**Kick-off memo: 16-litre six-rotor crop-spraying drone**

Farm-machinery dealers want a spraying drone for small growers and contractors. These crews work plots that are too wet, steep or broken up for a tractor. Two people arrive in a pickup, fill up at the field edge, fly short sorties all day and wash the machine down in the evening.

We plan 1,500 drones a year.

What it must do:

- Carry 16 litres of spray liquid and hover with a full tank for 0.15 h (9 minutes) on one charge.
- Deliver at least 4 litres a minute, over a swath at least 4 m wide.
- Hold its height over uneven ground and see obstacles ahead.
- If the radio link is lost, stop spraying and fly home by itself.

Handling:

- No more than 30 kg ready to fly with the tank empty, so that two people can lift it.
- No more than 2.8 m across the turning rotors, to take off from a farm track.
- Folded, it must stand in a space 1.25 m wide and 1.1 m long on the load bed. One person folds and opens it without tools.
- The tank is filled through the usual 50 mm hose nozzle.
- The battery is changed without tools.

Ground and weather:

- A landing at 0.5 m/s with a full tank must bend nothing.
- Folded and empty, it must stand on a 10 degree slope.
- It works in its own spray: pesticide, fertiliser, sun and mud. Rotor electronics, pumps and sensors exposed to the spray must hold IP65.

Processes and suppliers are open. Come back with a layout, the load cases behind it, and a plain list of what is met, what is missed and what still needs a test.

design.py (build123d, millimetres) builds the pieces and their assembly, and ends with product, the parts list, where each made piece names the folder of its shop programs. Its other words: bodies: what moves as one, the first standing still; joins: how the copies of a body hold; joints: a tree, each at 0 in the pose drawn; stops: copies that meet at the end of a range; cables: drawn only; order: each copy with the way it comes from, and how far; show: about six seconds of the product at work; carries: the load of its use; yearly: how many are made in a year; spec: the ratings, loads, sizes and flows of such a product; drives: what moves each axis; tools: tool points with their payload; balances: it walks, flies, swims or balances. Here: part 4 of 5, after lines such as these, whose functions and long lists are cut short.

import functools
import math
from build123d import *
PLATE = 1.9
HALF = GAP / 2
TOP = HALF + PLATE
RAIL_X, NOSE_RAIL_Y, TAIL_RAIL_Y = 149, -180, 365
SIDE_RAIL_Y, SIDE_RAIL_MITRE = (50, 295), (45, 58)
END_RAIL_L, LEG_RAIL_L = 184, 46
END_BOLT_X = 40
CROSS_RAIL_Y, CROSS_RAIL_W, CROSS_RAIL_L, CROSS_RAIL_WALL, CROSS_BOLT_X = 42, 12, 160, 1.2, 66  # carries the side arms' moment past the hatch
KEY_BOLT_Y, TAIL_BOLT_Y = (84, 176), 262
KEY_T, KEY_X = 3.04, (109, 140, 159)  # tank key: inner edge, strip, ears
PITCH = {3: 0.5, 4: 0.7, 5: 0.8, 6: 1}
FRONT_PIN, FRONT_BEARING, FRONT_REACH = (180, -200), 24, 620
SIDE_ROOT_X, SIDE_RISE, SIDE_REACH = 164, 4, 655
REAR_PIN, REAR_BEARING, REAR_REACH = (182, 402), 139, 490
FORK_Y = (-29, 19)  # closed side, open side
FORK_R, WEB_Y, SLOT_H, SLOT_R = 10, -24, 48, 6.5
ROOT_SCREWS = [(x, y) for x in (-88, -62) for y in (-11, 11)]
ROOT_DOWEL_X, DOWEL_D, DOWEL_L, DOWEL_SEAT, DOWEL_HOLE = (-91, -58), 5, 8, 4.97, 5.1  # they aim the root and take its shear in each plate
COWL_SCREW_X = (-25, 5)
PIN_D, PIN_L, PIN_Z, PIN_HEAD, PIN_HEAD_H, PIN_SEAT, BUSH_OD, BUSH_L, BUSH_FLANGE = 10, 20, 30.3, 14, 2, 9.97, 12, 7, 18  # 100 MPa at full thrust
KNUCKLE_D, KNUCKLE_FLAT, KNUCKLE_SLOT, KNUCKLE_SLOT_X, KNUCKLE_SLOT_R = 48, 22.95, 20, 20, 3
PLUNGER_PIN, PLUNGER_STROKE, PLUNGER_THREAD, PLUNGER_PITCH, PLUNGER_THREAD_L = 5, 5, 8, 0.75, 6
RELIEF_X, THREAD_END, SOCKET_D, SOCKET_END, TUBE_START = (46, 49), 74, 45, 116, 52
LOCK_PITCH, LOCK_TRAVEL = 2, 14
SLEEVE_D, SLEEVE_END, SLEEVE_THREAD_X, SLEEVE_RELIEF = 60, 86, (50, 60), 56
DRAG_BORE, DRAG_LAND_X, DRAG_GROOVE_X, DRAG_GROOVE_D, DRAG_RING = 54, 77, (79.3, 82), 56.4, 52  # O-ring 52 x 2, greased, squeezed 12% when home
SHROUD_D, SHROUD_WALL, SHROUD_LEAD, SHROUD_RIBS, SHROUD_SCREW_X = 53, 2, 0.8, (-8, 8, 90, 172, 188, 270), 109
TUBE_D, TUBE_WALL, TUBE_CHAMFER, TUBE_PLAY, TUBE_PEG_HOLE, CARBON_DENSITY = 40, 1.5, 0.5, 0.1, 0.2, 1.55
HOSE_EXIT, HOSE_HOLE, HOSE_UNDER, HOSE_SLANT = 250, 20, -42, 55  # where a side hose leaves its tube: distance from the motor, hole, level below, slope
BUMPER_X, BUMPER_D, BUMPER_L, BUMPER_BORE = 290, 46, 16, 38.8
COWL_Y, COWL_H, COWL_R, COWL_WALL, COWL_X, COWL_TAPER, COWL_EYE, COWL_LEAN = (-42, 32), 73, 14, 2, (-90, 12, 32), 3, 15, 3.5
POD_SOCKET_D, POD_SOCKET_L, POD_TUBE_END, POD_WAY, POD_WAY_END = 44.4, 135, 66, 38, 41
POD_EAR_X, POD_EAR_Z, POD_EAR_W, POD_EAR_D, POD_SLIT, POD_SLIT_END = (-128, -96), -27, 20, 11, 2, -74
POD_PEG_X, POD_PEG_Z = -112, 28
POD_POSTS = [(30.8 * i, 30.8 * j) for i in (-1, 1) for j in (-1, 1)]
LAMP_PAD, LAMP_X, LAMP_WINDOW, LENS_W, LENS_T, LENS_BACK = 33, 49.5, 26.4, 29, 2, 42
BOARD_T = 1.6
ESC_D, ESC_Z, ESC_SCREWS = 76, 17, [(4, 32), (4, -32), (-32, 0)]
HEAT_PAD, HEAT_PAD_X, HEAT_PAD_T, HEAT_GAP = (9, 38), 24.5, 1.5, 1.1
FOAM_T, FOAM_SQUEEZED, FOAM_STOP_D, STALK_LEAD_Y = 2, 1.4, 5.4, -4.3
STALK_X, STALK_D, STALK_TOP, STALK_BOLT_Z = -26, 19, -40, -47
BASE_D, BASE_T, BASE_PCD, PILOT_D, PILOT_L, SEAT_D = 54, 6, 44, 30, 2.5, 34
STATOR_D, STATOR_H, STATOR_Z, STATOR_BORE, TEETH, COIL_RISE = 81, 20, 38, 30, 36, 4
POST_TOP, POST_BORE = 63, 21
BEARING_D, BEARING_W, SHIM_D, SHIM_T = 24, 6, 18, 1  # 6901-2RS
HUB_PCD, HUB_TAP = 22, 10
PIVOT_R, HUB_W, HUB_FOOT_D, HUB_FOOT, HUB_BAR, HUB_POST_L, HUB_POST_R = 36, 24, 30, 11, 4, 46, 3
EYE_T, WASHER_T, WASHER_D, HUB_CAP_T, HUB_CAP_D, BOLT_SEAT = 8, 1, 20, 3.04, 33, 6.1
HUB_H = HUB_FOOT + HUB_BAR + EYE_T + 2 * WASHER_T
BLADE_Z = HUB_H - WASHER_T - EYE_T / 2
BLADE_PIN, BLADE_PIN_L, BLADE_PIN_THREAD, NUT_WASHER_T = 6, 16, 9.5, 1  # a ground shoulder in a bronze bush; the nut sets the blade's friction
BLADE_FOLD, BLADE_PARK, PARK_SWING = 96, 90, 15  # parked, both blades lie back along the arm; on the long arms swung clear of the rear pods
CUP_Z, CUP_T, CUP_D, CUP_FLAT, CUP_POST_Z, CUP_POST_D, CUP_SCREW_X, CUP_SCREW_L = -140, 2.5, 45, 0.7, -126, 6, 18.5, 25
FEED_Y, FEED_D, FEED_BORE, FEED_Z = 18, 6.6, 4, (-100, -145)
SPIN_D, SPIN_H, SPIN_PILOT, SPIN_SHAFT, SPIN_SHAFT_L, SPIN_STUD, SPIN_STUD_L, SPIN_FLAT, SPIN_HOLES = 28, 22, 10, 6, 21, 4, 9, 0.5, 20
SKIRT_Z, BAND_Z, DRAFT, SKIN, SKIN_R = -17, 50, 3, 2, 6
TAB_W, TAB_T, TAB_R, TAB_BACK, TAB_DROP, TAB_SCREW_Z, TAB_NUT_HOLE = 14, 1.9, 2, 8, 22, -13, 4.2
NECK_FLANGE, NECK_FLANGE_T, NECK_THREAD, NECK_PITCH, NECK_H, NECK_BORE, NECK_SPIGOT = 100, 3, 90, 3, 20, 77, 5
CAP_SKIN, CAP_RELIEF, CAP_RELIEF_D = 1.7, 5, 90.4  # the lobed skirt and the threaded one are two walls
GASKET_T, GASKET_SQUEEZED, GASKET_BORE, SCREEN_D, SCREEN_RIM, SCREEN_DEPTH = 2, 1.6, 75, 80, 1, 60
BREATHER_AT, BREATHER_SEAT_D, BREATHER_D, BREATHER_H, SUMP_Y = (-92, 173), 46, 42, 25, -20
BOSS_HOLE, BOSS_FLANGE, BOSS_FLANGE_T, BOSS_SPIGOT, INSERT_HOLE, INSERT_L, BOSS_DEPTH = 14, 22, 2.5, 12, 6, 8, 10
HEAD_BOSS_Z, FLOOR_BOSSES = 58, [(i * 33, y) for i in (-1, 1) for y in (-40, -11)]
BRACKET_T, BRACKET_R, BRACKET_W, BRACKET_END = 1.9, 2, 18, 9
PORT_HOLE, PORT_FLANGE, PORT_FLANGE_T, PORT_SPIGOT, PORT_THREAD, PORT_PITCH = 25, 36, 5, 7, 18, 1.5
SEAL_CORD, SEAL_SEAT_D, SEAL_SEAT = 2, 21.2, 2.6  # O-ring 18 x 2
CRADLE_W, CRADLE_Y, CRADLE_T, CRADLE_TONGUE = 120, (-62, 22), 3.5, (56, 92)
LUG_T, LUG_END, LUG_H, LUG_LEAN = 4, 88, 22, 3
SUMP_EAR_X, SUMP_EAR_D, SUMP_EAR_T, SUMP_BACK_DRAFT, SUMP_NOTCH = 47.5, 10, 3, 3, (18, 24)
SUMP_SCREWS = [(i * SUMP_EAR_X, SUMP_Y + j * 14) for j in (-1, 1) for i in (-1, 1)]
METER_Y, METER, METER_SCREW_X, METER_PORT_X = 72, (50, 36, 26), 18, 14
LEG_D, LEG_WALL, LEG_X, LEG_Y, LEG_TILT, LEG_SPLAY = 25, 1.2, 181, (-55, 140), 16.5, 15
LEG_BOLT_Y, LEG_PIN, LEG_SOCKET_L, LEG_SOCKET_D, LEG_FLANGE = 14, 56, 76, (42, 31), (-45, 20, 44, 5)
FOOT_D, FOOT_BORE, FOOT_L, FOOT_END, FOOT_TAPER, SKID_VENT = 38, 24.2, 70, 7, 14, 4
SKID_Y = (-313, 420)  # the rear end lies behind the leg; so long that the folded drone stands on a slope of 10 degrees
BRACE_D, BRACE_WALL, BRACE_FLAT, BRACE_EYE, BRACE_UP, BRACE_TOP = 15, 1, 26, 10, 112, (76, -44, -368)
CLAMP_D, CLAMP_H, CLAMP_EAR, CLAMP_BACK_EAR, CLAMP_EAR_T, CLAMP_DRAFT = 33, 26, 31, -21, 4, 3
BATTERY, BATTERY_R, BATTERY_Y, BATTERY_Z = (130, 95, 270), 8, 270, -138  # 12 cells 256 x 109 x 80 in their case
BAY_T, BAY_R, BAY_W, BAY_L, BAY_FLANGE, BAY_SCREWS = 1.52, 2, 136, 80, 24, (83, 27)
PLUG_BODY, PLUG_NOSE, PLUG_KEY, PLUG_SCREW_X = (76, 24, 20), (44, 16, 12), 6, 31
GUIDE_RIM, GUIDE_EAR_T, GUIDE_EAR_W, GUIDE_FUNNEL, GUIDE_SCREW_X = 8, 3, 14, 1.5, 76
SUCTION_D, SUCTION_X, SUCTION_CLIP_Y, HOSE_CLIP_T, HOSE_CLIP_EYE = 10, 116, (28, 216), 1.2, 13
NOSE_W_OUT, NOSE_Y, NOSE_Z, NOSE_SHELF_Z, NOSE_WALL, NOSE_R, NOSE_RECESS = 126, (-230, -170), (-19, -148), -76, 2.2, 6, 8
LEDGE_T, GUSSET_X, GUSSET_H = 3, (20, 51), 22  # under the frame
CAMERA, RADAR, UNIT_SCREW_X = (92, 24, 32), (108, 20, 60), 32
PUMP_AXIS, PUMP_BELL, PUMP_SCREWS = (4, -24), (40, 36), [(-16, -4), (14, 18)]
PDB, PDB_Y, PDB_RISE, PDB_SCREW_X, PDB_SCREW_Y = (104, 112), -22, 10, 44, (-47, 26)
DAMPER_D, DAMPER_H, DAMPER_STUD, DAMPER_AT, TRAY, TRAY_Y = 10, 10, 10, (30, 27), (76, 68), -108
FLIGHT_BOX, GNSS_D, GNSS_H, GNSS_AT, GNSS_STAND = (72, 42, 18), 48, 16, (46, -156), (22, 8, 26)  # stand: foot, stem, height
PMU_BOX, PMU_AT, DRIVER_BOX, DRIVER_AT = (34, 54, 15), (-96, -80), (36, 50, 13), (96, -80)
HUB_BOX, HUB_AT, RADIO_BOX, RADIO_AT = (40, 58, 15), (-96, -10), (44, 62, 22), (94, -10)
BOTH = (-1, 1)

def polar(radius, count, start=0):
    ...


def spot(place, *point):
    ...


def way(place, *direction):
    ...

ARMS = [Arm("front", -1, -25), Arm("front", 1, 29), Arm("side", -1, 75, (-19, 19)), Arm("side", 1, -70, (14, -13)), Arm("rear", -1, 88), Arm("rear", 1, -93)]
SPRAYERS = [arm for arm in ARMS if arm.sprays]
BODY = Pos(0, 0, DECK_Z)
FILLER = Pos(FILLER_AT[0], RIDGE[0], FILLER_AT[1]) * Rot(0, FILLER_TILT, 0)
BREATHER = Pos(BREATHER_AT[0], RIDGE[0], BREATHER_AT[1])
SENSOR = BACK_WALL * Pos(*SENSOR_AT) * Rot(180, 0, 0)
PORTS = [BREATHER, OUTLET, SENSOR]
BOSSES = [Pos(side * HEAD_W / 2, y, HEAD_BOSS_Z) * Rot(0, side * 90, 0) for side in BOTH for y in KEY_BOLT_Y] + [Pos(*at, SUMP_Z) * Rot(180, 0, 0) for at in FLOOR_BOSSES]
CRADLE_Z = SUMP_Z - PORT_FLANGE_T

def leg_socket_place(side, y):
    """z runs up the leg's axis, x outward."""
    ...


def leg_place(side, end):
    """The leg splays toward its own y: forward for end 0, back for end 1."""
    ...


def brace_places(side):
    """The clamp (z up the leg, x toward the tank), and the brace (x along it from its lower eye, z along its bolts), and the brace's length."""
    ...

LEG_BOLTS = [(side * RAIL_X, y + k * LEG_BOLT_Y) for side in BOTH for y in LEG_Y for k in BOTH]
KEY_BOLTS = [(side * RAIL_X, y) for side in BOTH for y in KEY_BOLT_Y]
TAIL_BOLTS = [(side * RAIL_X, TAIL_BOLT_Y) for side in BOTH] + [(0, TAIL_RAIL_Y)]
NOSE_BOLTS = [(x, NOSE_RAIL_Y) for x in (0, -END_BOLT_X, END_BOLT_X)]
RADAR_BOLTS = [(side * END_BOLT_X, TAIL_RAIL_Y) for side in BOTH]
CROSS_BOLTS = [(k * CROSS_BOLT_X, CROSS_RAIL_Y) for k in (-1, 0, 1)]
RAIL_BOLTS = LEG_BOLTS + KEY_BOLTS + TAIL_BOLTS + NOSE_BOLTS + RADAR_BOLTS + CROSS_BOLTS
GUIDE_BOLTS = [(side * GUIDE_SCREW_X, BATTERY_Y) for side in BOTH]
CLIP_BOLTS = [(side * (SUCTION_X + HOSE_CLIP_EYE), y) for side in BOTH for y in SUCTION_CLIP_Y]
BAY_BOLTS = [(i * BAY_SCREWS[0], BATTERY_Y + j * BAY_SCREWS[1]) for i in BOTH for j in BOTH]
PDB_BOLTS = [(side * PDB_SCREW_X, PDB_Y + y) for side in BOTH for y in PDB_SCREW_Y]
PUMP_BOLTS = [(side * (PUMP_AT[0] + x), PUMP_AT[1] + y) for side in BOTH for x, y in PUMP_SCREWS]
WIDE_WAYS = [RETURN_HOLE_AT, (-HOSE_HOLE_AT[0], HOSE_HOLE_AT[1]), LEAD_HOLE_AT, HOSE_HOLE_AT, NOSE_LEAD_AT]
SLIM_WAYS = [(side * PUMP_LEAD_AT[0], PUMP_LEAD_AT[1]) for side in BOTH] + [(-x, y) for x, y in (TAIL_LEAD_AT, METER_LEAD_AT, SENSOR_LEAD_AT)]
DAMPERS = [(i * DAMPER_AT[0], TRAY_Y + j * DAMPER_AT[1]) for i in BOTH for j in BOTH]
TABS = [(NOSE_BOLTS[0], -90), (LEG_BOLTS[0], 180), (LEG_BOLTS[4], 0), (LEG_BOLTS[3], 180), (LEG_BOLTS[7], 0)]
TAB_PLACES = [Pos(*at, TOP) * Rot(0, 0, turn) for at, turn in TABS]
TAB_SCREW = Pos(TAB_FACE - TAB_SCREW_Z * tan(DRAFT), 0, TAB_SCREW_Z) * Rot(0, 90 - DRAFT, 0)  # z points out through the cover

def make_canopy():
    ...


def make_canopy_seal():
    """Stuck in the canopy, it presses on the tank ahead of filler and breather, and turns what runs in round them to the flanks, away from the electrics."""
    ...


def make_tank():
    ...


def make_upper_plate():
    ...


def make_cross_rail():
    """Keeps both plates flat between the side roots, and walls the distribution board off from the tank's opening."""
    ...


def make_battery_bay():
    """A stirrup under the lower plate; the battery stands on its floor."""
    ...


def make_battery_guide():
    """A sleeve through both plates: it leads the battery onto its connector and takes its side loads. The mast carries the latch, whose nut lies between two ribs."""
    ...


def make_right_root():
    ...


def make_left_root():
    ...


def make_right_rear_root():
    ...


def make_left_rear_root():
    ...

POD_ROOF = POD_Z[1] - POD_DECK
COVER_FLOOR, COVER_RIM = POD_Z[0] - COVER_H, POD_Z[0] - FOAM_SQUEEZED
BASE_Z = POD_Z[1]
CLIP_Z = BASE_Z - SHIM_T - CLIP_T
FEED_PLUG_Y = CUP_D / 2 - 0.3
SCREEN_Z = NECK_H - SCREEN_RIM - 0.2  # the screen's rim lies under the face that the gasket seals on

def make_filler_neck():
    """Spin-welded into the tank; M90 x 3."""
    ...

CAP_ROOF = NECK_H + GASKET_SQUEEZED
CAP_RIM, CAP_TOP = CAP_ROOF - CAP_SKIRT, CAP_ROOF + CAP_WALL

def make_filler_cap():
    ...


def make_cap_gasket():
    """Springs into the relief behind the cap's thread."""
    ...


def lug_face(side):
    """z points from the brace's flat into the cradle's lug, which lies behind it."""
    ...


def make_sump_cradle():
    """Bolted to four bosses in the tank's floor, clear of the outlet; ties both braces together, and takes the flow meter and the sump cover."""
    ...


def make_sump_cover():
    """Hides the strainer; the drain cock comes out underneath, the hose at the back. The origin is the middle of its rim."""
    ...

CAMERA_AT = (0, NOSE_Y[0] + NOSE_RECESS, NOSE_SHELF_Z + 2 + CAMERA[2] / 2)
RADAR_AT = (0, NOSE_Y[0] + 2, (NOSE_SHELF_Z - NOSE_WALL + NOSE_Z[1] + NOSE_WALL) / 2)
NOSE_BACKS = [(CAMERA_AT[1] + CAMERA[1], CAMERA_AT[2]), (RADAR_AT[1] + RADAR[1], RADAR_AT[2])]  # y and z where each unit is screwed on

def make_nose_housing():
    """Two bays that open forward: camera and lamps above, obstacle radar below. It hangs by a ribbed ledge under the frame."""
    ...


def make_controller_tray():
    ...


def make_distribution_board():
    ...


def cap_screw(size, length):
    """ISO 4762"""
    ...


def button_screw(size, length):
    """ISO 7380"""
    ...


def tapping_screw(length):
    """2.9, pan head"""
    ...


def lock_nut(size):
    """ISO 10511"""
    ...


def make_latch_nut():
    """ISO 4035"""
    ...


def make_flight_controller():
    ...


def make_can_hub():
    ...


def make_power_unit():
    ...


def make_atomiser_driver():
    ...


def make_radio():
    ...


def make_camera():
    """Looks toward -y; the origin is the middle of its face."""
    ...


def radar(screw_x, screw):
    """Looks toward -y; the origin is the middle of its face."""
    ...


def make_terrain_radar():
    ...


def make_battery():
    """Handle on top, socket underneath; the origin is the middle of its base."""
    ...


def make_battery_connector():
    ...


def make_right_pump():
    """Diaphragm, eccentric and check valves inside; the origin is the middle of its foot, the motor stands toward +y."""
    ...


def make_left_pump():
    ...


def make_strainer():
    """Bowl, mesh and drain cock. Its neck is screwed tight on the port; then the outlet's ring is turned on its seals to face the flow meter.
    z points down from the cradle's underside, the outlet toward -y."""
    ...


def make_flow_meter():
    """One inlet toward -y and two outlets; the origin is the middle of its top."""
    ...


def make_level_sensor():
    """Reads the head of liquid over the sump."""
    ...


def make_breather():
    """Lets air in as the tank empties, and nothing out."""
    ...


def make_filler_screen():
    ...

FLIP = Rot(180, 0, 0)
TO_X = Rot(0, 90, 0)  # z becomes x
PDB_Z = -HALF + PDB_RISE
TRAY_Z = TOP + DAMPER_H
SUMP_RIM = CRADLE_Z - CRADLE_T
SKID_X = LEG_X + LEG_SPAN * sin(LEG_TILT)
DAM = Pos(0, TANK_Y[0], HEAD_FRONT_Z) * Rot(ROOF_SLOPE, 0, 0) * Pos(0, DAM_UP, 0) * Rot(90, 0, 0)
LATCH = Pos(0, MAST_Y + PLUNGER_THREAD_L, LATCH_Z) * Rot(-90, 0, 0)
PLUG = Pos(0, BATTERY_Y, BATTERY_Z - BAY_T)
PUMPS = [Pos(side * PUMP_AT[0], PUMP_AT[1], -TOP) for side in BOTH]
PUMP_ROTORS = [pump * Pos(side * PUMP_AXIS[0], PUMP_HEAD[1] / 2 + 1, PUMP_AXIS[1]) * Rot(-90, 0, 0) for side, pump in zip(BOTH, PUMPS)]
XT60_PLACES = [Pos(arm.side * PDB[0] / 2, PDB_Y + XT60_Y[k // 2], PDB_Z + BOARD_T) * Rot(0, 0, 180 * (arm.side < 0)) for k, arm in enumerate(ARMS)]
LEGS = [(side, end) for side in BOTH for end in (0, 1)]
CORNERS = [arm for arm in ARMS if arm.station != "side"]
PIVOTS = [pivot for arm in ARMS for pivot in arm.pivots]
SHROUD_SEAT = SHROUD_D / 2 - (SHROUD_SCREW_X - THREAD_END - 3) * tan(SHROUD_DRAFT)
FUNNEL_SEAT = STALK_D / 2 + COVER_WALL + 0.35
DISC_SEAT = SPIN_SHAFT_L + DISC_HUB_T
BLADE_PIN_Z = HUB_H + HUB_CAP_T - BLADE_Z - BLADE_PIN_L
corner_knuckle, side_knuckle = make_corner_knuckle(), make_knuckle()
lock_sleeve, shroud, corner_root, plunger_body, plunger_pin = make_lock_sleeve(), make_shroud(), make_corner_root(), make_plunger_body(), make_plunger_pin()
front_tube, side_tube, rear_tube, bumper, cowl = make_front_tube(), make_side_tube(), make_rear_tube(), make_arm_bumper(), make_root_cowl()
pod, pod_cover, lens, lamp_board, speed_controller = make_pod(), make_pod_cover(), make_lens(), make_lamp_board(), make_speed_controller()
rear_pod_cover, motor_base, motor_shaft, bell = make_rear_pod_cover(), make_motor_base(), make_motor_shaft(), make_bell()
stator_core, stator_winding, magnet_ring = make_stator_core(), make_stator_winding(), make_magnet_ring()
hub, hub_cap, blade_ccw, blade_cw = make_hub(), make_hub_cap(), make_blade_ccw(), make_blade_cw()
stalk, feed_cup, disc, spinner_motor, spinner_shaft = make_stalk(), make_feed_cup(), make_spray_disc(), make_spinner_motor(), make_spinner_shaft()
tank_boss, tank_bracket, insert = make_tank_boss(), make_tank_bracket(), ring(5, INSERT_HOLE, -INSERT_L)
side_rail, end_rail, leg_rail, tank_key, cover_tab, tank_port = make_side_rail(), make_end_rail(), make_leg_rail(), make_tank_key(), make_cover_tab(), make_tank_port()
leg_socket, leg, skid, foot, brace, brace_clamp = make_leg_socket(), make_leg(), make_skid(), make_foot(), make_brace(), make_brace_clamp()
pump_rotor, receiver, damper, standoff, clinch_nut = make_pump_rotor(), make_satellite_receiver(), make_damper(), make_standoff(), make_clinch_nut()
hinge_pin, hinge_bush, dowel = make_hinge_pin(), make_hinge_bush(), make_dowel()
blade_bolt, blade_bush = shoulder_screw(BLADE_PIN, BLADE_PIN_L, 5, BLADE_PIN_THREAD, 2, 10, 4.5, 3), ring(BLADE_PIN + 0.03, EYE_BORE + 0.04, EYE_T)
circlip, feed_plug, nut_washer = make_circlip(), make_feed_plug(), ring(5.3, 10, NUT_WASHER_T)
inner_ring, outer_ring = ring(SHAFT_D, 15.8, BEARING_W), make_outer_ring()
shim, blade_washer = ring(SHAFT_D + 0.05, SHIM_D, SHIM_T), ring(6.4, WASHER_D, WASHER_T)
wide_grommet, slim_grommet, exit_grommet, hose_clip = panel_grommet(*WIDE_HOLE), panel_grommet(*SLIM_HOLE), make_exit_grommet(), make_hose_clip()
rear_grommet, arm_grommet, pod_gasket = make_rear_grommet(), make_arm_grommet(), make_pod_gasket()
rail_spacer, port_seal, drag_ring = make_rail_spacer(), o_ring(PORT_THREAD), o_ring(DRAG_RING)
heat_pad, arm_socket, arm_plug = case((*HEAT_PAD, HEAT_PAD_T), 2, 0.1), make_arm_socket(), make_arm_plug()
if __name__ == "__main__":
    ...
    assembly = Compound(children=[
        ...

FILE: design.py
        *[BODY * Pos(x, y, -TOP) * Rot(180, 0, 180 * (x < 0)) * Pos(-HOSE_CLIP_EYE, 0, 0) * hose_clip for x, y in CLIP_BOLTS],  # Hose clip
        *[BODY * Pos(*at, -HALF) * button_screw(4, 10) for at in CLIP_BOLTS],  # Clip screw
        *[BODY * Pos(*at, -TOP - 2 * HOSE_CLIP_T) * FLIP * lock_nut(4) for at in CLIP_BOLTS],  # Clip nut
        BODY * make_upper_plate(),  # Upper plate-1
        *[BODY * Pos(side * RAIL_X, SIDE_RAIL_Y[0], 0) * Rot(0, 180 * (side < 0), 0) * side_rail for side in BOTH],  # Side rail
        *[BODY * Pos(END_RAIL_L / 2, y, 0) * Rot(0, 0, 90) * end_rail for y in (NOSE_RAIL_Y, TAIL_RAIL_Y)],  # End rail
        *[BODY * Pos(side * RAIL_X, LEG_Y[0] - LEG_RAIL_L / 2, 0) * leg_rail for side in BOTH],  # Leg rail
        BODY * Pos(CROSS_RAIL_L / 2, CROSS_RAIL_Y, 0) * Rot(0, 0, 90) * make_cross_rail(),  # Cross rail-1
        *[BODY * Pos(*at, 0) * rail_spacer for at in RAIL_BOLTS],  # Rail spacer
        *[BODY * Pos(*at, TOP + TAB_T * (at in dict(TABS))) * cap_screw(5, 80) for at in LEG_BOLTS],  # Socket bolt
        *[BODY * Pos(*at, TOP + KEY_T + BRACKET_T) * cap_screw(4, 75) for at in KEY_BOLTS],  # Frame bolt
        *[BODY * Pos(*at, TOP) * cap_screw(4, 75) for at in TAIL_BOLTS],  # Frame bolt
        *[BODY * Pos(*at, TOP + TAB_T * (at[0] == 0)) * cap_screw(4, 75) for at in NOSE_BOLTS],  # Frame bolt
        *[BODY * Pos(*at, TOP) * cap_screw(4, 70) for at in RADAR_BOLTS],  # Radar bolt
        *[BODY * Pos(*at, TOP) * cap_screw(4, 70) for at in CROSS_BOLTS],  # Cross bolt
        *[BODY * Pos(*at, -TOP) * FLIP * lock_nut(4) for at in CROSS_BOLTS],  # Cross nut
        *[BODY * Pos(*at, -TOP) * FLIP * lock_nut(4) for at in KEY_BOLTS + TAIL_BOLTS[:2]],  # Frame nut
        BODY * Pos(*TAIL_BOLTS[2], -TOP) * FLIP * lock_nut(4),  # Frame nut-7
        *[BODY * Pos(*at, -TOP - LEDGE_T) * FLIP * lock_nut(4) for at in NOSE_BOLTS],  # Frame nut
        *[BODY * place * cover_tab for place in TAB_PLACES],  # Cover tab
        *[BODY * place * TAB_SCREW * Pos(0, 0, -TAB_T) * FLIP * clinch_nut for place in TAB_PLACES],  # Clinch nut
        BODY * make_canopy(),  # Canopy-1
        BODY * DAM * make_canopy_seal(),  # Canopy seal-1
        *[BODY * place * TAB_SCREW * Pos(0, 0, SKIN) * button_screw(3, 6) for place in TAB_PLACES],  # Hull screw

        BODY * make_tank(),  # Tank-1
        *[BODY * Pos(side * RAIL_X, sum(KEY_BOLT_Y) / 2, TOP) * Rot(0, 0, 180 * (side < 0)) * tank_key for side in BOTH],  # Tank key
        BODY * FILLER * make_filler_neck(),  # Filler neck-1
        BODY * FILLER * Pos(0, 0, SCREEN_Z) * make_filler_screen(),  # Filler screen-1
        BODY * FILLER * Pos(0, 0, CAP_ROOF - GASKET_T) * make_cap_gasket(),  # Cap gasket-1
        BODY * FILLER * make_filler_cap(),  # Filler cap-1
        *[BODY * place * tank_port for place in PORTS],  # Tank port
        *[BODY * place * Pos(0, 0, PORT_FLANGE_T - SEAL_SEAT / 2) * port_seal for place in PORTS],  # Port seal
        BODY * BREATHER * Pos(0, 0, PORT_FLANGE_T) * make_breather(),  # Breather-1
        BODY * SENSOR * Pos(0, 0, PORT_FLANGE_T) * make_level_sensor(),  # Level sensor-1
        *[BODY * place * tank_boss for place in BOSSES],  # Tank boss
        *[BODY * place * Pos(0, 0, BOSS_FLANGE_T) * insert for place in BOSSES],  # Tank insert
        *[BODY * Pos(x, y, TOP + KEY_T) * Rot(0, 0, 180 * (x < 0)) * tank_bracket for x, y in KEY_BOLTS],  # Tank bracket
        *[BODY * place * Pos(0, 0, BOSS_FLANGE_T + BRACKET_T) * button_screw(5, 10) for place in BOSSES[:4]],  # Bracket screw
        *[BODY * Pos(*at, SUMP_RIM) * FLIP * button_screw(5, 12) for at in FLOOR_BOSSES],  # Cradle screw
        BODY * make_sump_cradle(),  # Sump cradle-1
        BODY * Pos(0, SUMP_Y, SUMP_RIM) * FLIP * make_strainer(),  # Strainer-1
        BODY * Pos(0, SUMP_Y, SUMP_RIM) * make_sump_cover(),  # Sump cover-1
        *[BODY * Pos(*at, SUMP_RIM - SUMP_EAR_T) * FLIP * tapping_screw(9.5) for at in SUMP_SCREWS],  # Sump screw
        BODY * Pos(0, METER_Y, SUMP_RIM) * make_flow_meter(),  # Flow meter-1
        *[BODY * Pos(k * METER_SCREW_X, METER_Y, CRADLE_Z) * button_screw(3, 10) for k in BOTH],  # Meter screw
        BODY * PUMPS[0] * make_left_pump(),  # Left pump-1
        BODY * PUMPS[1] * make_right_pump(),  # Right pump-1
        *[BODY * place * pump_rotor for place in PUMP_ROTORS],  # Pump rotor
        *[BODY * Pos(*at, -HALF) * button_screw(4, 8) for at in PUMP_BOLTS],  # Pump screw

        *[BODY * leg_socket_place(side, LEG_Y[end]) * leg_socket for side, end in LEGS],  # Leg socket
        *[BODY * leg_place(side, end) * leg for side, end in LEGS],  # Leg
        *[BODY * leg_place(side, end) * Pos(0, 17, -LEG_PIN) * Rot(-90, 0, 0) * cap_screw(4, 40) for side, end in LEGS],  # Leg bolt
        *[BODY * leg_place(side, end) * Pos(0, -17, -LEG_PIN) * Rot(90, 0, 0) * lock_nut(4) for side, end in LEGS],  # Leg nut
        *[Pos(side * SKID_X, 0, FOOT_D / 2) * Rot(0, -side * LEG_TILT, 0) * skid for side in BOTH],  # Skid
        *[Pos(side * SKID_X, SKID_Y[end], FOOT_D / 2) * Rot(180 * end - 90, 0, 0) * foot for side, end in LEGS],  # Foot
        *[BODY * brace_places(side)[0] * turn * brace_clamp for side in BOTH for turn in (Rot(), FLIP)],  # Brace clamp
        *[BODY * brace_places(side)[0] * Rot(-90, 0, 0) * Pos(CLAMP_BACK_EAR, 0, BRACE_WALL + CLAMP_EAR_T) * cap_screw(4, 20) for side in BOTH],  # Pinch bolt
        *[BODY * brace_places(side)[0] * Rot(90, 0, 0) * Pos(CLAMP_BACK_EAR, 0, BRACE_WALL + CLAMP_EAR_T) * lock_nut(4) for side in BOTH],  # Pinch nut
        *[BODY * brace_places(side)[1] * brace for side in BOTH],  # Brace
        *[BODY * brace_places(side)[1] * Rot(90 + side * 90, 0, 0) * Pos(0, 0, BRACE_WALL + CLAMP_EAR_T) * cap_screw(5, 20) for side in BOTH],  # Brace bolt
        *[BODY * lug_face(side) * Pos(0, 0, -2 * BRACE_WALL) * FLIP * cap_screw(5, 16) for side in BOTH],  # Lug bolt
        *[BODY * brace_places(side)[1] * Rot(90 - side * 90, 0, 0) * Pos(0, 0, BRACE_WALL + CLAMP_EAR_T) * lock_nut(5) for side in BOTH],  # Brace nut
        *[BODY * lug_face(side) * Pos(0, 0, LUG_T) * lock_nut(5) for side in BOTH],  # Brace nut

        BODY * Pos(0, BATTERY_Y, 0) * make_battery_bay(),  # Battery bay-1
        *[BODY * Pos(*at, -TOP - BAY_T) * FLIP * button_screw(4, 10) for at in BAY_BOLTS],  # Bay screw
        *[BODY * Pos(*at, -HALF) * lock_nut(4) for at in BAY_BOLTS],  # Bay nut
        BODY * PLUG * make_battery_connector(),  # Battery connector-1
        *[BODY * PLUG * Pos(k * PLUG_SCREW_X, 0, BAY_T) * button_screw(4, 8) for k in BOTH],  # Connector screw
        BODY * Pos(0, BATTERY_Y, BATTERY_Z) * make_battery(),  # Battery-1
        BODY * Pos(0, BATTERY_Y, 0) * make_battery_guide(),  # Battery guide-1
        *[BODY * Pos(*at, TOP + GUIDE_EAR_T) * button_screw(4, 12) for at in GUIDE_BOLTS],  # Guide screw
        *[BODY * Pos(*at, HALF) * FLIP * lock_nut(4) for at in GUIDE_BOLTS],  # Guide nut
        BODY * LATCH * Pos(0, 0, -PLUNGER_THREAD_L) * Rot(0, 0, 90) * make_latch_nut(),  # Latch nut-1
        BODY * LATCH * plunger_body,  # Latch plunger-1
        BODY * LATCH * plunger_pin,  # Battery latch-1

        BODY * make_nose_housing(),  # Nose housing-1
        BODY * Pos(CAMERA_AT) * make_camera(),  # Camera-1
        BODY * Pos(RADAR_AT) * radar(UNIT_SCREW_X, 3),  # Obstacle radar-1
        *[BODY * Pos(k * UNIT_SCREW_X, y + NOSE_WALL, z) * Rot(-90, 0, 0) * button_screw(3, 8) for y, z in NOSE_BACKS for k in BOTH],  # Nose screw
        BODY * Pos(0, TAIL_RAIL_Y, -TOP - RADAR[1]) * Rot(90, 0, 0) * make_terrain_radar(),  # Terrain radar-1
        BODY * Pos(0, PDB_Y, PDB_Z) * make_distribution_board(),  # Distribution board-1
        *[BODY * Pos(*at, -HALF) * standoff for at in PDB_BOLTS],  # Standoff
        *[BODY * Pos(*at, -TOP) * FLIP * button_screw(3, 6) for at in PDB_BOLTS],  # Board screw
        *[BODY * Pos(*at, PDB_Z + BOARD_T) * button_screw(3, 6) for at in PDB_BOLTS],  # Board screw
        *[BODY * place * arm_socket for place in XT60_PLACES],  # Arm socket
        *[BODY * place * arm_plug for place in XT60_PLACES],  # Arm plug
        *[BODY * Pos(*at, TOP) * damper for at in DAMPERS],  # Damper
        *[BODY * Pos(*at, HALF) * FLIP * lock_nut(4) for at in DAMPERS],  # Damper nut
        *[BODY * Pos(*at, TRAY_Z + PLATE) * lock_nut(4) for at in DAMPERS],  # Damper nut
        BODY * Pos(0, TRAY_Y, TRAY_Z) * make_controller_tray(),  # Controller tray-1
        BODY * Pos(0, TRAY_Y, TRAY_Z + PLATE) * make_flight_controller(),  # Flight controller-1
        *[BODY * Pos(side * GNSS_AT[0], GNSS_AT[1], TOP) * receiver for side in BOTH],  # Satellite receiver
        BODY * Pos(*PMU_AT, TOP) * make_power_unit(),  # Power unit-1
        BODY * Pos(*DRIVER_AT, TOP) * make_atomiser_driver(),  # Atomiser driver-1
        BODY * Pos(*HUB_AT, TOP) * make_can_hub(),  # CAN hub-1
        BODY * Pos(*RADIO_AT, TOP) * make_radio(),  # Radio-1

        *[arm.hinge * corner_root for arm in ARMS[:2]],  # Corner root
        ARMS[2].hinge * make_left_root(),  # Left root-1
        ARMS[3].hinge * make_right_root(),  # Right root-1
        ARMS[4].hinge * make_left_rear_root(),  # Left rear root-1
        ARMS[5].hinge * make_right_rear_root(),  # Right rear root-1
        *[arm.seat * turn * Pos(x, y, TOP) * button_screw(4, 8) for arm in ARMS for turn in (Rot(), FLIP) for x, y in ROOT_SCREWS],  # Root screw
        *[arm.seat * turn * Pos(x, 0, SLOT_H / 2) * dowel for arm in ARMS for turn in (Rot(), FLIP) for x in ROOT_DOWEL_X],  # Root dowel
        *[arm.pin * turn * Pos(0, 0, -SLOT_H / 2) * hinge_bush for arm in ARMS for turn in (FLIP, Rot())],  # Hinge bush
        *[arm.pin * turn * Pos(0, 0, PIN_Z) * hinge_pin for arm in ARMS for turn in (Rot(), FLIP)],  # Hinge pin
        *[arm.stow * plunger_body for arm in ARMS],  # Stow plunger
        *[arm.stow * Pos(0, 0, PLUNGER_STROKE) * plunger_pin for arm in ARMS],  # Stow pin
        *[arm.hinge * cowl for arm in ARMS[:2]],  # Root cowl
        *[arm.hinge * Pos(x, FORK_Y[0] - COWL_WALL, 0) * Rot(90, 0, 0) * button_screw(3, 6) for arm in ARMS[:2] for x in COWL_SCREW_X],  # Cowl screw
        *[arm.hinge * corner_knuckle for arm in CORNERS],  # Corner knuckle
        *[arm.hinge * side_knuckle for arm in ARMS[2:4]],  # Knuckle
        *[arm.grommet * arm_grommet for arm in SPRAYERS],  # Arm grommet
        *[arm.grommet * rear_grommet for arm in ARMS[4:]],  # Rear grommet
        *[arm.pod * Pos(-HOSE_EXIT, 0, 0) * exit_grommet for arm in ARMS[2:4]],  # Exit grommet
        *[arm.pin * lock_sleeve for arm in ARMS],  # Lock sleeve
        *[arm.pin * Pos(sum(DRAG_GROOVE_X) / 2, 0, 0) * TO_X * drag_ring for arm in ARMS],  # Drag ring
        *[arm.pin * Pos(THREAD_END, 0, 0) * TO_X * shroud for arm in ARMS],  # Shroud
        *[arm.pin * turn * Pos(SHROUD_SCREW_X, 0, SHROUD_SEAT) * button_screw(3, 8) for arm in ARMS for turn in (Rot(), FLIP)],  # Shroud screw
        *[arm.pin * front_tube for arm in ARMS[:2]],  # Front tube
        *[arm.pin * side_tube for arm in ARMS[2:4]],  # Side tube
        *[arm.pin * rear_tube for arm in ARMS[4:]],  # Rear tube
        *[arm.pin * Pos(BUMPER_X, 0, 0) * TO_X * bumper for arm in ARMS[2:4]],  # Arm bumper

        *[arm.pod * pod for arm in ARMS],  # Pod
        *[arm.pod * Pos(x, -POD_EAR_W / 2, POD_EAR_Z) * Rot(90, 0, 0) * cap_screw(4, 20) for arm in ARMS for x in POD_EAR_X],  # Clamp screw
        *[arm.pod * Pos(POD_PEG_X, 0, POD_PEG_Z) * button_screw(4, 10) for arm in ARMS],  # Peg screw
        *[arm.pod * Pos(HEAT_PAD_X, 0, ESC_Z + HEAT_GAP - HEAT_PAD_T) * heat_pad for arm in ARMS],  # Heat pad
        *[arm.pod * Pos(0, 0, ESC_Z) * FLIP * speed_controller for arm in ARMS],  # Speed controller
        *[arm.pod * Pos(*at, ESC_Z - BOARD_T) * FLIP * button_screw(3, 8) for arm in ARMS for at in ESC_SCREWS],  # Controller screw
        *[arm.pod * Pos(LAMP_X, 0, 0) * TO_X * lens for arm in ARMS],  # Lens
        *[arm.pod * Pos(LENS_BACK - BOARD_T, 0, 0) * TO_X * lamp_board for arm in ARMS],  # Lamp board
        *[arm.pod * Pos(0, 0, COVER_RIM + FOAM_SQUEEZED / 2) * Rot(arm.nipple_turn, 0, 0) * pod_gasket for arm in ARMS],  # Pod gasket
        *[arm.pod * pod_cover for arm in SPRAYERS],  # Pod cover
        *[arm.pod * rear_pod_cover for arm in ARMS[4:]],  # Rear pod cover
        *[arm.pod * Pos(*at, COVER_FLOOR) * FLIP * button_screw(3, 12) for arm in ARMS for at in POD_POSTS],  # Cover screw

        *[arm.pod * motor_base for arm in ARMS],  # Motor base
        *[arm.pod * Pos(*at, POD_ROOF) * FLIP * button_screw(4, 8) for arm in ARMS for at in polar(BASE_PCD / 2, 4, 45)],  # Motor screw
        *[arm.pod * stator_core for arm in ARMS],  # Stator core
        *[arm.pod * stator_winding for arm in ARMS],  # Stator winding
        *[arm.pod * Pos(0, 0, z) * outer_ring for arm in ARMS for z in (BASE_Z, POST_TOP - BEARING_W)],  # Bearing outer
        *[arm.rotor * Pos(0, 0, z) * inner_ring for arm in ARMS for z in (BASE_Z, POST_TOP - BEARING_W)],  # Bearing inner
        *[arm.rotor * Pos(0, 0, z) * shim for arm in ARMS for z in (BASE_Z - SHIM_T, POST_TOP)],  # Shim
        *[arm.rotor * Pos(0, 0, CLIP_Z) * circlip for arm in ARMS],  # Circlip
        *[arm.rotor * motor_shaft for arm in ARMS],  # Motor shaft
        *[arm.rotor * bell for arm in ARMS],  # Bell
        *[arm.rotor * magnet_ring for arm in ARMS],  # Magnet ring
        *[arm.hub * hub for arm in ARMS],  # Hub
        *[arm.hub * Pos(0, 0, HUB_H) * hub_cap for arm in ARMS],  # Hub cap
        *[arm.hub * Pos(*at, HUB_H + HUB_CAP_T) * cap_screw(4, 35) for arm in ARMS for at in polar(HUB_PCD / 2, 4, 45)],  # Hub screw
        *[pivot * Rot(0, 0, lag) * blade_ccw for arm in ARMS if arm.ccw for pivot, lag in zip(arm.pivots, arm.blades)],  # Blade CCW
        *[pivot * Rot(0, 0, lag) * blade_cw for arm in ARMS if not arm.ccw for pivot, lag in zip(arm.pivots, arm.blades)],  # Blade CW
        *[pivot * Pos(0, 0, z) * blade_washer for pivot in PIVOTS for z in (-EYE_T / 2 - WASHER_T, EYE_T / 2)],  # Blade washer
        *[pivot * Pos(0, 0, -EYE_T / 2) * blade_bush for pivot in PIVOTS],  # Blade bush
        *[pivot * Pos(0, 0, BLADE_PIN_Z) * blade_bolt for pivot in PIVOTS],  # Blade bolt
        *[pivot * Pos(0, 0, HUB_FOOT - BLADE_Z - NUT_WASHER_T) * nut_washer for pivot in PIVOTS],  # Nut washer
        *[pivot * Pos(0, 0, HUB_FOOT - BLADE_Z - NUT_WASHER_T) * FLIP * lock_nut(5) for pivot in PIVOTS],  # Blade nut

        *[arm.stalk * stalk for arm in SPRAYERS],  # Stalk
        *[arm.pod * Pos(STALK_X + FUNNEL_SEAT, 0, STALK_BOLT_Z) * TO_X * button_screw(3, 30) for arm in SPRAYERS],  # Stalk bolt
        *[arm.pod * Pos(STALK_X - FUNNEL_SEAT, 0, STALK_BOLT_Z) * Rot(0, -90, 0) * lock_nut(3) for arm in SPRAYERS],  # Stalk nut
        *[arm.stalk * feed_cup for arm in SPRAYERS],  # Feed cup
        *[arm.stalk * Pos(0, FEED_PLUG_Y, FEED_Z[1]) * Rot(90, 0, 0) * feed_plug for arm in SPRAYERS],  # Feed plug
        *[arm.stalk * Pos(k * CUP_SCREW_X, 0, CUP_Z - CUP_T) * FLIP * tapping_screw(CUP_SCREW_L) for arm in SPRAYERS for k in BOTH],  # Cup screw
        *[arm.spinner * Pos(k * SPIN_HOLES / 2, 0, CUP_T) * button_screw(3, 8) for arm in SPRAYERS for k in BOTH],  # Spinner screw
        *[arm.spinner * spinner_motor for arm in SPRAYERS],  # Spinner motor
        *[arm.spinner * spinner_shaft for arm in SPRAYERS],  # Spinner shaft
        *[arm.spinner * Pos(0, 0, SPIN_SHAFT_L) * disc for arm in SPRAYERS],  # Spray disc
        *[arm.spinner * Pos(0, 0, DISC_SEAT) * lock_nut(4) for arm in SPRAYERS],  # Disc nut
    ])


# ================================================================ the product
def xyz(vector):
    return [round(v, 4) for v in Vector(vector)]


def of(name, index, each=1):
    """The copies of a piece that belong to one arm, leg or side."""
    return [f"{name}-{index * each + k + 1}" for k in range(each)]


def one(name, index):
    return of(name, index)[0]


def made(material, finish, name, **more):
    return name, {"folder": name.lower().replace(" ", "_"), "material": material, "finish": finish, **more}


def bought(name, what, finish, material=None, grams=None, **more):
    return name, {"bought": what, "finish": finish, **({"material": material} if material else {}), **({"grams": grams} if grams else {}), **more}


def thread(size, start, end, male=False, pitch=None):
    return {"male": male, "d": size, "pitch": pitch or PITCH[size], "from": xyz(start), "to": xyz(end)}


def knuckle_threads():
    return [thread(KNUCKLE_D, (RELIEF_X[1], 0, 0), (THREAD_END, 0, 0), True, LOCK_PITCH)]

def tube_grams(reach):
    return round(CARBON_DENSITY * math.pi * (TUBE_D - TUBE_WALL) * TUBE_WALL * (reach - POD_TUBE_END - TUBE_START) / 1000)


ANODISED, MATT, STEEL, WHITE = "black anodised", "#1b1c1e plastic", "blackened steel", "#f3f3f1 plastic"
COATED = "alloy steel, black zinc flake"  # against the spray; every screw in a tapped hole goes in with thread-locker
DRIVE_MOTOR = "outrunner stator and rotor set 8120, 100 KV, 36 slots, 42 poles, 12 cells, 60 A"
SPIN_MOTOR = "sealed brushless atomiser motor 28 x 22, 48 V 60 W, 250 KV, potted, FKM shaft seal, stainless shaft 6, IP67"
PLUNGER = "miniature index plunger M8 x 0.75, pin 5, travel 5, with rest position, 5 to 12 N, stainless"
PLUNGER_THREADS = [thread(PLUNGER_THREAD, (0, 0, 0), (0, 0, -PLUNGER_THREAD_L), True, PLUNGER_PITCH)]
PUMP_UNIT = "brushless motor 48 V 50 W with driver and diaphragm pump head, 2.5 L/min, 1 MPa, twin outlet with anti-drip valves, IP67"
BLACK_SCREWS = {
    "ISO4762 M4x20": ("Clamp screw", "Pinch bolt"), "ISO4762 M4x35": ("Hub screw",), "ISO4762 M4x40": ("Leg bolt",),
    "ISO4762 M4x70": ("Radar bolt", "Cross bolt"), "ISO4762 M4x75": ("Frame bolt",), "ISO4762 M5x16": ("Lug bolt",), "ISO4762 M5x20": ("Brace bolt",),
    "ISO4762 M5x80": ("Socket bolt",),
    "ISO7380 M3x6": ("Board screw", "Cowl screw"), "ISO7380 M3x8": ("Nose screw", "Controller screw", "Shroud screw"),
    "ISO7380 M3x10": ("Meter screw",), "ISO7380 M3x12": ("Cover screw",), "ISO7380 M3x30": ("Stalk bolt",),
    "ISO7380 M4x8": ("Pump screw", "Connector screw", "Root screw", "Motor screw"),  # set with medium thread lock
    "ISO7380 M4x10": ("Peg screw", "Bay screw", "Clip screw"),
    "ISO7380 M4x12": ("Guide screw",), "ISO7380 M5x10": ("Bracket screw",), "ISO7380 M5x12": ("Cradle screw",),
    "ISO10511 M3": ("Stalk nut",), "ISO10511 M4": ("Frame nut", "Leg nut", "Cross nut", "Pinch nut", "Bay nut", "Clip nut", "Damper nut", "Guide nut"),
    "ISO10511 M5": ("Brace nut", "Blade nut"), "ISO7089 M5": ("Nut washer",)}
STAINLESS_PARTS = {
    "ISO7380 M3x6": ("Hull screw",), "ISO7380 M3x8": ("Spinner screw",), "TAPPING 2.9x9.5": ("Sump screw",), "TAPPING 2.9x25": ("Cup screw",),
    "ISO10511 M4": ("Disc nut",), "ISO4035 M8x0.75": ("Latch nut",),
    "CLINCH M3": ("Clinch nut",), "ISO2338 5x8": ("Root dowel",), "BEARING 6901": ("Bearing outer", "Bearing inner")}
PIECES = dict([
    *(made("aluminium 6061-T6", ANODISED, name)
      for name in ("Side rail", "End rail", "Leg rail", "Cross rail", "Tank key", "Controller tray", "Motor base", "Bell")),
    *(made("aluminium 7075-T6", ANODISED, name)
      for name in ("Lower plate", "Upper plate", "Hub cap", "Rail spacer")),
    *(made("aluminium 7075-T6", ANODISED, name, threads=knuckle_threads()) for name in ("Corner knuckle", "Knuckle")),
    made("aluminium 6061-T6", ANODISED, "Lock sleeve", threads=[thread(KNUCKLE_D, (SLEEVE_THREAD_X[0], 0, 0), (SLEEVE_THREAD_X[1], 0, 0), False, LOCK_PITCH)]),
    *(made("aluminium 6061-T6", "black paint", name) for name in ("Leg", "Skid")),
    *(made("aluminium 5052-H32", ANODISED, name) for name in ("Cover tab", "Battery bay", "Brace", "Tank bracket")),
    *(made("aluminium A356", "black paint", name) for name in ("Pod", "Leg socket", "Corner root", "Left root", "Right root", "Left rear root", "Right rear root")),
    made("aluminium A380", "black paint", "Hub"),
    made("stainless steel 303", "stainless steel", "Motor shaft"),
    made("ASA", WHITE, "Canopy"),
    *(made("HDPE", "#eeeeec plastic", name) for name in ("Tank", "Tank port", "Tank boss")),
    made("HDPE", MATT, "Filler neck", threads=[thread(NECK_THREAD, (0, 0, NECK_FLANGE_T + 5), (0, 0, NECK_H), True, NECK_PITCH)]),
    made("PP", MATT, "Filler cap", threads=[thread(NECK_THREAD, (0, 0, CAP_RIM), (0, 0, CAP_ROOF - CAP_RELIEF), False, NECK_PITCH)]),
    *(made("ASA", MATT, name) for name in ("Nose housing", "Sump cover", "Battery guide")),
    *(made("PA6-GF30", MATT, name) for name in ("Root cowl", "Shroud", "Pod cover", "Rear pod cover", "Stalk", "Sump cradle", "Brace clamp")),
    *(made("PA6-GF30", "#2b2c2f plastic", name) for name in ("Blade CCW", "Blade CW")),
    *(made("acetal (POM)", MATT, name) for name in ("Spray disc", "Feed cup")),
    made("PC", "#35e05a plastic", "Lens"),
    *(made("rubber EPDM", "black rubber", name) for name in ("Foot", "Arm bumper", "Rear grommet", "Arm grommet", "Cap gasket")),
    *(made("foam", "black rubber", name) for name in ("Pod gasket", "Canopy seal")),  # closed-cell EPDM
    *(made("FR4", "green", name) for name in ("Speed controller", "Lamp board", "Distribution board")),
    *(bought(name, size, STEEL, COATED) for size, names in BLACK_SCREWS.items() for name in names),
    *(bought(name, size, "stainless steel") for size, names in STAINLESS_PARTS.items() for name in names),
    *(bought(name, f"roll-wrapped carbon tube 40 x 37, {lay_up}, ground, cut to length and drilled", "#1d1e20 plastic", "carbon fibre and epoxy", tube_grams(reach))
      for name, lay_up, reach in (("Front tube", "woven, 65 GPa", FRONT_REACH), ("Side tube", "woven, 65 GPa", SIDE_REACH), ("Rear tube", "high-modulus, 150 GPa", REAR_REACH))),
    bought("Hinge pin", "headed dowel pin 10 m6 x 20, with puller thread M5, hardened", "stainless steel", "hardened stainless steel 420", 13),
    *(bought(name, PLUNGER, "stainless steel", "stainless steel", 7.4, threads=PLUNGER_THREADS) for name in ("Stow plunger", "Latch plunger")),
    *(bought(name, PLUNGER, MATT, "stainless steel and PA6", 5.6) for name in ("Stow pin", "Battery latch")),
    bought("Tank insert", "INSERT M5x8", "brass"),
    bought("Blade bush", "sintered bronze bush 6 x 10 x 8, oiled", "bronze", "sintered bronze", 2.7),
    bought("Blade bolt", "shoulder screw 6 x 16, M5, ISO 7379, 12.9", STEEL, COATED, 7.3, threads=[thread(5, (0, 0, -2), (0, 0, -BLADE_PIN_THREAD), True)]),
    bought("Hinge bush", "flanged composite bush 10 x 12 x 7, flange 18", "tin-plated steel", "mild steel strip with sintered bronze and PTFE lining", 2.8),
    bought("Circlip", "shaft circlip DIN 471 12 x 1, groove 11.5 x 1.1", STEEL, "spring steel", 0.5),
    bought("Shim", "shim ring 12 x 18 x 1, DIN 988", "stainless steel", "stainless steel", 1.1),
    bought("Blade washer", "PTFE washer 6.4 x 20 x 1", "white plastic", "PTFE", 0.6),
    bought("Standoff", "hexagon standoff M3 x 10, female", "brass", "brass", 1.6, threads=[thread(3, (0, 0, 0), (0, 0, PDB_RISE))]),
    # under the tray's 110 g they ring at 21 Hz up and down and 12 sideways, well below the rotors
    bought("Damper", "silicone gel mount 10 x 10 M4, two studs 10 mm, 0.5 N/mm", "#5d86c8 rubber", "zinc steel and silicone gel", 3.7,
           threads=[thread(4, (0, 0, z), (0, 0, z + k * DAMPER_STUD), True) for z, k in ((0, -1), (DAMPER_H, 1))]),
    bought("Heat pad", "self-adhesive thermal pad 1.5 mm, 6 W/mK", "#8fa6c4 rubber", "silicone", 1),
    bought("Wide grommet", "push-in rubber grommet for a 12 mm hole, 12 x 8, 2 mm panel", "black rubber", "rubber", 0.95, flexible=True),
    bought("Slim grommet", "push-in rubber grommet for an 8 mm hole, 8 x 5, 2 mm panel", "black rubber", "rubber", 0.5, flexible=True),
    bought("Exit grommet", "push-in rubber grommet for a 20 mm hole, 20 x 15, 1.5 mm panel", "black rubber", "rubber", 1.3, flexible=True),
    bought("Hose clip", "nylon P-clip 10 mm, 10 wide, M4, black", MATT, "PA6", 0.85, flexible=True),
    bought("Port seal", "ORING 18x2", "black rubber", "rubber FKM"),
    bought("Drag ring", "ORING 52x2", "black rubber", "rubber EPDM"),
    bought("Feed plug", "cup plug for a 4.5 mm bore, 2 deep, pressed in", "stainless steel", "stainless steel", 0.1),
    bought("Stator core", DRIVE_MOTOR, "grey steel", "electrical steel", 190),
    bought("Stator winding", DRIVE_MOTOR, "copper", "enamelled copper", 115),
    bought("Magnet ring", DRIVE_MOTOR, "nickel", "steel and NdFeB", 165),
    bought("Spinner motor", SPIN_MOTOR, ANODISED, "aluminium, copper and silicon steel", 50,
           threads=[thread(3, (k * SPIN_HOLES / 2, 0, 0), (k * SPIN_HOLES / 2, 0, -6.5)) for k in BOTH]),
    bought("Spinner shaft", SPIN_MOTOR, "stainless steel", "stainless steel and NdFeB", 10,
           threads=[thread(SPIN_STUD, (0, 0, SPIN_SHAFT_L), (0, 0, SPIN_SHAFT_L + SPIN_STUD_L), True)]),
    *(bought(name, PUMP_UNIT, MATT, "polypropylene, FKM and copper", 210, threads=[thread(4, (side * x, y, 0), (side * x, y, -9)) for x, y in PUMP_SCREWS])
      for side, name in zip(BOTH, ("Left pump", "Right pump"))),
    bought("Pump rotor", PUMP_UNIT, "#7a2f1c anodised", "aluminium and steel", 70),
    bought("Strainer", "tank outlet strainer M18 x 1.5, 120 um mesh, with swivelling banjo outlet and drain cock", MATT, "polypropylene", 60,
           threads=[thread(PORT_THREAD, (0, 0, -CRADLE_T - SEAL_SEAT), (0, 0, -CRADLE_T - PORT_FLANGE_T - PORT_SPIGOT), True, PORT_PITCH)]),
    bought("Flow meter", "two-channel flow meter 0.3 to 6 L/min, 12 V 0.3 W", MATT, "acetal", 55,
           threads=[thread(3, (k * METER_SCREW_X, 0, 0), (k * METER_SCREW_X, 0, -8)) for k in BOTH]),
    *(bought(name, what, MATT, "polypropylene", grams, threads=[thread(PORT_THREAD, (0, 0, -SEAL_SEAT), (0, 0, -PORT_FLANGE_T - PORT_SPIGOT), True, PORT_PITCH)])
      for name, what, grams in (("Breather", "tank breather valve M18 x 1.5", 14),
                                ("Level sensor", "hydrostatic level sensor M18 x 1.5, 0 to 100 mbar, ceramic face, CAN, 12 V 0.2 W, IP67", 25))),
    bought("Filler screen", "basket strainer for an 80 mm filler", "#c8681e plastic", "polypropylene and stainless mesh", 16),
    bought("Battery", "semi-solid lithium battery pack 12S 43.2 V 21 Ah, 225 A, 400 A for 5 s, with fuse, protection board and thermistor", "#35373b plastic",
           "lithium cells in a PC case", 4700),  # 4200 of cells; 500 of case, handle, fuse and socket
    bought("Battery connector", "keyed anti-spark blind-mate battery connector 60 V 250 A, 400 A for 10 s, insert floating 1.5", "#c8681e plastic", "PA66 and copper", 75,
           threads=[thread(4, (k * PLUG_SCREW_X, 0, 0), (k * PLUG_SCREW_X, 0, -9)) for k in BOTH]),
    bought("Arm socket", "XT60PW board socket, 60 A", "#e8b90f plastic", "PA66 and brass", 4),
    bought("Arm plug", "XT60 cable plug, 60 A", "#e8b90f plastic", "PA66 and brass", 4),
    bought("Camera", "FPV camera with two pairs of lamps 12 V 6 W", "#101114 plastic", "aluminium and glass", 65,
           threads=[thread(3, (k * UNIT_SCREW_X, CAMERA[1], 0), (k * UNIT_SCREW_X, CAMERA[1] - 7, 0)) for k in BOTH]),
    *(bought(name, f"{name.lower()} 24 GHz, CAN, 12 V 2 W", "#242528 plastic", "PC and FR4", 95,
             threads=[thread(size, (k * x, RADAR[1], 0), (k * x, RADAR[1] - 9, 0)) for k in BOTH])
      for name, x, size in (("Obstacle radar", UNIT_SCREW_X, 3), ("Terrain radar", END_BOLT_X, 4))),
    bought("Flight controller", "flight controller with two IMUs, barometer and return-home failsafe 5 V 4 W", "#4c5560 anodised", "aluminium and FR4", 80),
    bought("Satellite receiver", "RTK satellite receiver with antenna and compass, on its stand, 5 V 1 W", MATT, "ABS and ceramic", 36),
    bought("Power unit", "power management unit 20 to 60 V in, 12 V 10 A and 5 V 3 A out", MATT, "aluminium and FR4", 40),
    bought("Atomiser driver", "four-channel brushless speed controller 60 V 4 x 3 A, each channel current-limited", MATT, "aluminium and FR4", 25),
    bought("CAN hub", "CAN hub with 12 ports 12 V 1 W", MATT, "ABS and FR4", 35),
    bought("Radio", "video and control radio with fan 12 V 6 W", "#2c2e32 anodised", "aluminium and FR4", 75),
])

BODIES = {"frame": []}
JOINS = [[one("Clinch nut", k), one("Cover tab", k), "press"] for k in range(len(TABS))]
GROMMETS = of("Wide grommet", 0, len(WIDE_WAYS)) + of("Slim grommet", 0, len(SLIM_WAYS))
JOINS += [[grommet, "Lower plate-1", "snap"] for grommet in GROMMETS]
JOINS += [[fitting, "Tank-1", "weld"] for fitting in ("Filler neck-1", *of("Tank port", 0, len(PORTS)), *of("Tank boss", 0, len(BOSSES)))]  # spin-welded
JOINS += [[one("Tank insert", k), one("Tank boss", k), "press"] for k in range(len(BOSSES))]  # heat-set


def rail_at(x, y):
    """The rail that a bolt passes through."""
    if abs(x) == RAIL_X:
        return one("Side rail" if y > SIDE_RAIL_Y[0] else "Leg rail", x > 0)
    return {NOSE_RAIL_Y: "End rail-1", TAIL_RAIL_Y: "End rail-2", CROSS_RAIL_Y: "Cross rail-1"}[y]


RAIL_SPACERS = {}
for k, at in enumerate(RAIL_BOLTS):
    RAIL_SPACERS.setdefault(rail_at(*at), []).append(one("Rail spacer", k))
JOINS += [[spacer, rail, "glue"] for rail, spacers in RAIL_SPACERS.items() for spacer in spacers]  # retaining compound
JOINS += [["Cap gasket-1", "Filler cap-1", "snap"]]
JOINS += [["Canopy seal-1", "Canopy-1", "glue"]]  # water-based contact adhesive
DECK_UNITS = ("Satellite receiver-1", "Satellite receiver-2", "Power unit-1", "Atomiser driver-1", "CAN hub-1", "Radio-1")
JOINS += [[unit, "Upper plate-1", "glue"] for unit in DECK_UNITS] + [["Flight controller-1", "Controller tray-1", "glue"]]  # double-sided foam tape
JOINS += [pair for k in range(4) for pair in ([one("Leg", k), one("Skid", k // 2), "weld"], [one("Foot", k), one("Skid", k // 2), "press"])]  # TIG
JOINTS, STOPS, DRIVES, ARM_STEPS, PROPELLER_STEPS = [], [], [], [], []
ROOTS = ["Corner root-1", "Corner root-2", "Left root-1", "Right root-1", "Left rear root-1", "Right rear root-1"]
KNUCKLES = of("Corner knuckle", 0, 2) + of("Knuckle", 0, 2) + of("Corner knuckle", 1, 2)
TUBES = [f"{arm.station.capitalize()} tube-{1 + (arm.side > 0)}" for arm in ARMS]
PUMP_HEADS = ["Left pump-1", "Right pump-1"]
LEAD_GROMMETS = of("Arm grommet", 0, 4) + of("Rear grommet", 0, 2)
OPEN = 360 * LOCK_TRAVEL / LOCK_PITCH
UP, DOWN = (0, 0, 1), (0, 0, -1)


def put(copies, direction=None, travel=40, place=Pos()):
    step = {"put": [copies] if isinstance(copies, str) else list(copies)}
    return step | {"from": xyz(way(place, direction)), "travel": travel} if direction else step


def propeller(arm, turn, *blades):
    """Joint values that turn an arm's hub, and each blade in it, to these angles."""
    return {f"{arm.name} rotor": turn - arm.turn} | {f"{arm.name} blade {k}": angle - lag for k, (angle, lag) in enumerate(zip(blades, arm.blades), 1)}


def parked(arm):
    """The hub lies across the arm, by the shorter way."""
    k = 1 if arm.turn > 0 else -1
    return propeller(arm, 90 * k + arm.side * PARK_SWING * (arm.station != "rear"), k * BLADE_PARK, -k * BLADE_PARK)


def folded(arm):
    return {f"{arm.name} lock": OPEN} | parked(arm) | {f"{arm.name} fold": round(arm.fold, 1)}


# copies on each arm
ON_ARM = {"Pod gasket": 1, "Shroud": 1, "Shroud screw": 2, "Pod": 1, "Clamp screw": 2, "Peg screw": 1, "Heat pad": 1, "Speed controller": 1,
          "Controller screw": 3, "Lens": 1, "Lamp board": 1, "Pod cover": 1, "Cover screw": 4, "Motor base": 1, "Motor screw": 4, "Stator core": 1,
          "Stator winding": 1, "Hinge pin": 2, "Bearing outer": 2}
ON_SPRAYER = {"Stalk": 1, "Stalk bolt": 1, "Stalk nut": 1, "Feed cup": 1, "Feed plug": 1, "Cup screw": 2, "Spinner screw": 2, "Spinner motor": 1}
ON_ROTOR = {"Bearing inner": 2, "Shim": 2, "Circlip": 1, "Motor shaft": 1, "Bell": 1, "Magnet ring": 1, "Hub": 1, "Hub cap": 1, "Hub screw": 4, "Blade washer": 4,
            "Blade bolt": 2, "Nut washer": 2, "Blade nut": 2}
ON_DISC = {"Spinner shaft": 1, "Spray disc": 1, "Disc nut": 1}
ELSEWHERE = {"Hinge bush": 2, "Lock sleeve": 1, "Drag ring": 1, "Arm socket": 1, "Arm plug": 1, "Root dowel": 4, "Stow plunger": 1, "Stow pin": 1, "Blade bush": 2}
ARM_JOINS = [("Hinge bush", "Root", "press"), ("Tube", "Knuckle", "glue"), ("Pod", "Tube", "clamp"), ("Drag ring", "Lock sleeve", "snap"),
             ("Hinge pin", "Knuckle", "press"), ("Root dowel", "Root", "press"), ("Tube grommet", "Tube", "press"), ("Exit grommet", "Tube", "snap"),
             ("Lens", "Pod", "glue"), ("Lamp board", "Lens", "glue"), ("Heat pad", "Pod", "glue"),
             ("Bearing outer", "Motor base", "press"), ("Stator core", "Motor base", "glue"),
             ("Bearing inner", "Motor shaft", "press"), ("Circlip", "Motor shaft", "snap"), ("Motor shaft", "Bell", "press"), ("Magnet ring", "Bell", "glue"),
             ("Arm socket", "Distribution board", "solder"), ("Arm bumper", "Tube", "press"), ("Feed plug", "Feed cup", "press"),
             ("Arm plug", "Arm socket", "press")]  # the plug holds by its spring contacts and pulls out by hand


def arm_copies(i):
    """The names of one arm's copies, by piece."""
    arm = ARMS[i]
    return {piece: of(piece, i, each) for piece, each in (ON_ARM | ON_SPRAYER | ON_ROTOR | ON_DISC | ELSEWHERE).items()} | {
        "Root": [ROOTS[i]], "Knuckle": [KNUCKLES[i]], "Tube": [TUBES[i]], "Distribution board": ["Distribution board-1"],
        "Blade": of("Blade CCW" if arm.ccw else "Blade CW", sum(other.ccw == arm.ccw for other in ARMS[:i]), 2),
        "Tube grommet": [LEAD_GROMMETS[i]],
        **{piece: of(piece, i - 2) * (arm.station == "side") for piece in ("Arm bumper", "Exit grommet")},
        "Pod cover": of("Pod cover", i) if arm.sprays else of("Rear pod cover", i - len(SPRAYERS))}


def add_arm_motion(i):
    """Bodies, joins, joints, stops and drives of one arm."""
    arm, copies = ARMS[i], arm_copies(i)
    name, up = arm.name, xyz(way(arm.pod, UP))

    def named(*pieces):
        return [copy for piece in pieces for copy in copies[piece]]

    def joint(what, on, moves, at, axis=up, kind="hinge", **words):
        JOINTS.append({"name": f"{name} {what}", "type": kind, "on": on, "moves": f"{name} {moves}", "at": xyz(at), "axis": xyz(axis), **words})

    BODIES[f"{name} arm"] = named("Knuckle", "Tube", "Tube grommet", "Exit grommet", "Arm bumper", *ON_ARM, *list(ON_SPRAYER) * arm.sprays)
    BODIES[f"{name} sleeve"] = named("Lock sleeve", "Drag ring")
    BODIES[f"{name} rotor"] = named(*ON_ROTOR)
    JOINS.extend([copy, *named(host), how] for piece, host, how in ARM_JOINS if arm.sprays or piece not in ON_SPRAYER for copy in named(piece))

    # with the propellers parked, the rear arms fold forward first, then the side and the front arms back under them
    before = {f"{name} lock": OPEN}
    for k in range(i % 2, len(ARMS), 2):
        before |= folded(ARMS[k]) if k > i else parked(ARMS[k])
    fold = [0, round(arm.fold, 1)]
    joint("fold", "frame", "arm", arm.pin.position, way(arm.hinge, UP), range=fold, after=before, holds_by=named("Lock sleeve", "Root"))
    joint("lock", f"{name} arm", "sleeve", spot(arm.pin, SLEEVE_THREAD_X[0], 0, 0), way(arm.pin, 1, 0, 0), "screw", pitch=LOCK_PITCH, range=[0, OPEN],
          holds_by=named("Drag ring", "Shroud"))
    STOPS.extend({"joint": f"{name} fold", "at": at, "between": named("Knuckle", "Root")} for at in fold)
    STOPS.extend({"joint": f"{name} lock", "at": at, "between": named("Lock sleeve", stop)} for at, stop in ((0, "Root"), (OPEN, "Shroud")))
    BODIES[f"{name} stow pin"] = named("Stow pin")
    joint("stow", "frame", "stow pin", arm.stow.position, way(arm.pin, UP), "slide", range=[0, PLUNGER_STROKE], after=before | folded(arm),
          holds_by=named("Stow plunger", "Stow pin"))

    joint("rotor", f"{name} arm", "rotor", spot(arm.pod, 0, 0, STATOR_Z))
    # 0.095 N m/A at 30 and 58 A; the propeller takes 2.6 N m to lift 67 N at 2600 rpm, and gives 140 N at 5.5;
    # with a full tank the side and rear rotors hover at 73 N and 2.87 N m, the front ones at 58 N
    DRIVES.append({"joint": f"{name} rotor", "by": named("Stator core", "Magnet ring"), "rated": 2.9, "peak": 5.5, "speed": 6 * 3800})
    for k, (blade, bush, pivot, lag) in enumerate(zip(copies["Blade"], copies["Blade bush"], arm.pivots, arm.blades), 1):
        BODIES[f"{name} blade {k}"] = [blade, bush]
        JOINS.append([bush, blade, "press"])
        joint(f"blade {k}", f"{name} rotor", f"blade {k}", pivot.position, range=[-BLADE_FOLD - lag, BLADE_FOLD - lag],
              holds_by=[copies["Blade washer"][2 * k - 1], blade], after={f"{name} rotor": -arm.turn})
    if arm.sprays:
        BODIES[f"{name} disc"] = named(*ON_DISC)
        joint("disc", f"{name} arm", "disc", spot(arm.spinner, 0, 0, -SPIN_H / 2))
        # 0.038 N m/A at 0.8 and 1.6 A
        DRIVES.append({"joint": f"{name} disc", "by": named("Spinner motor", "Spinner shaft"), "rated": 0.03, "peak": 0.06, "speed": 6 * 9000})
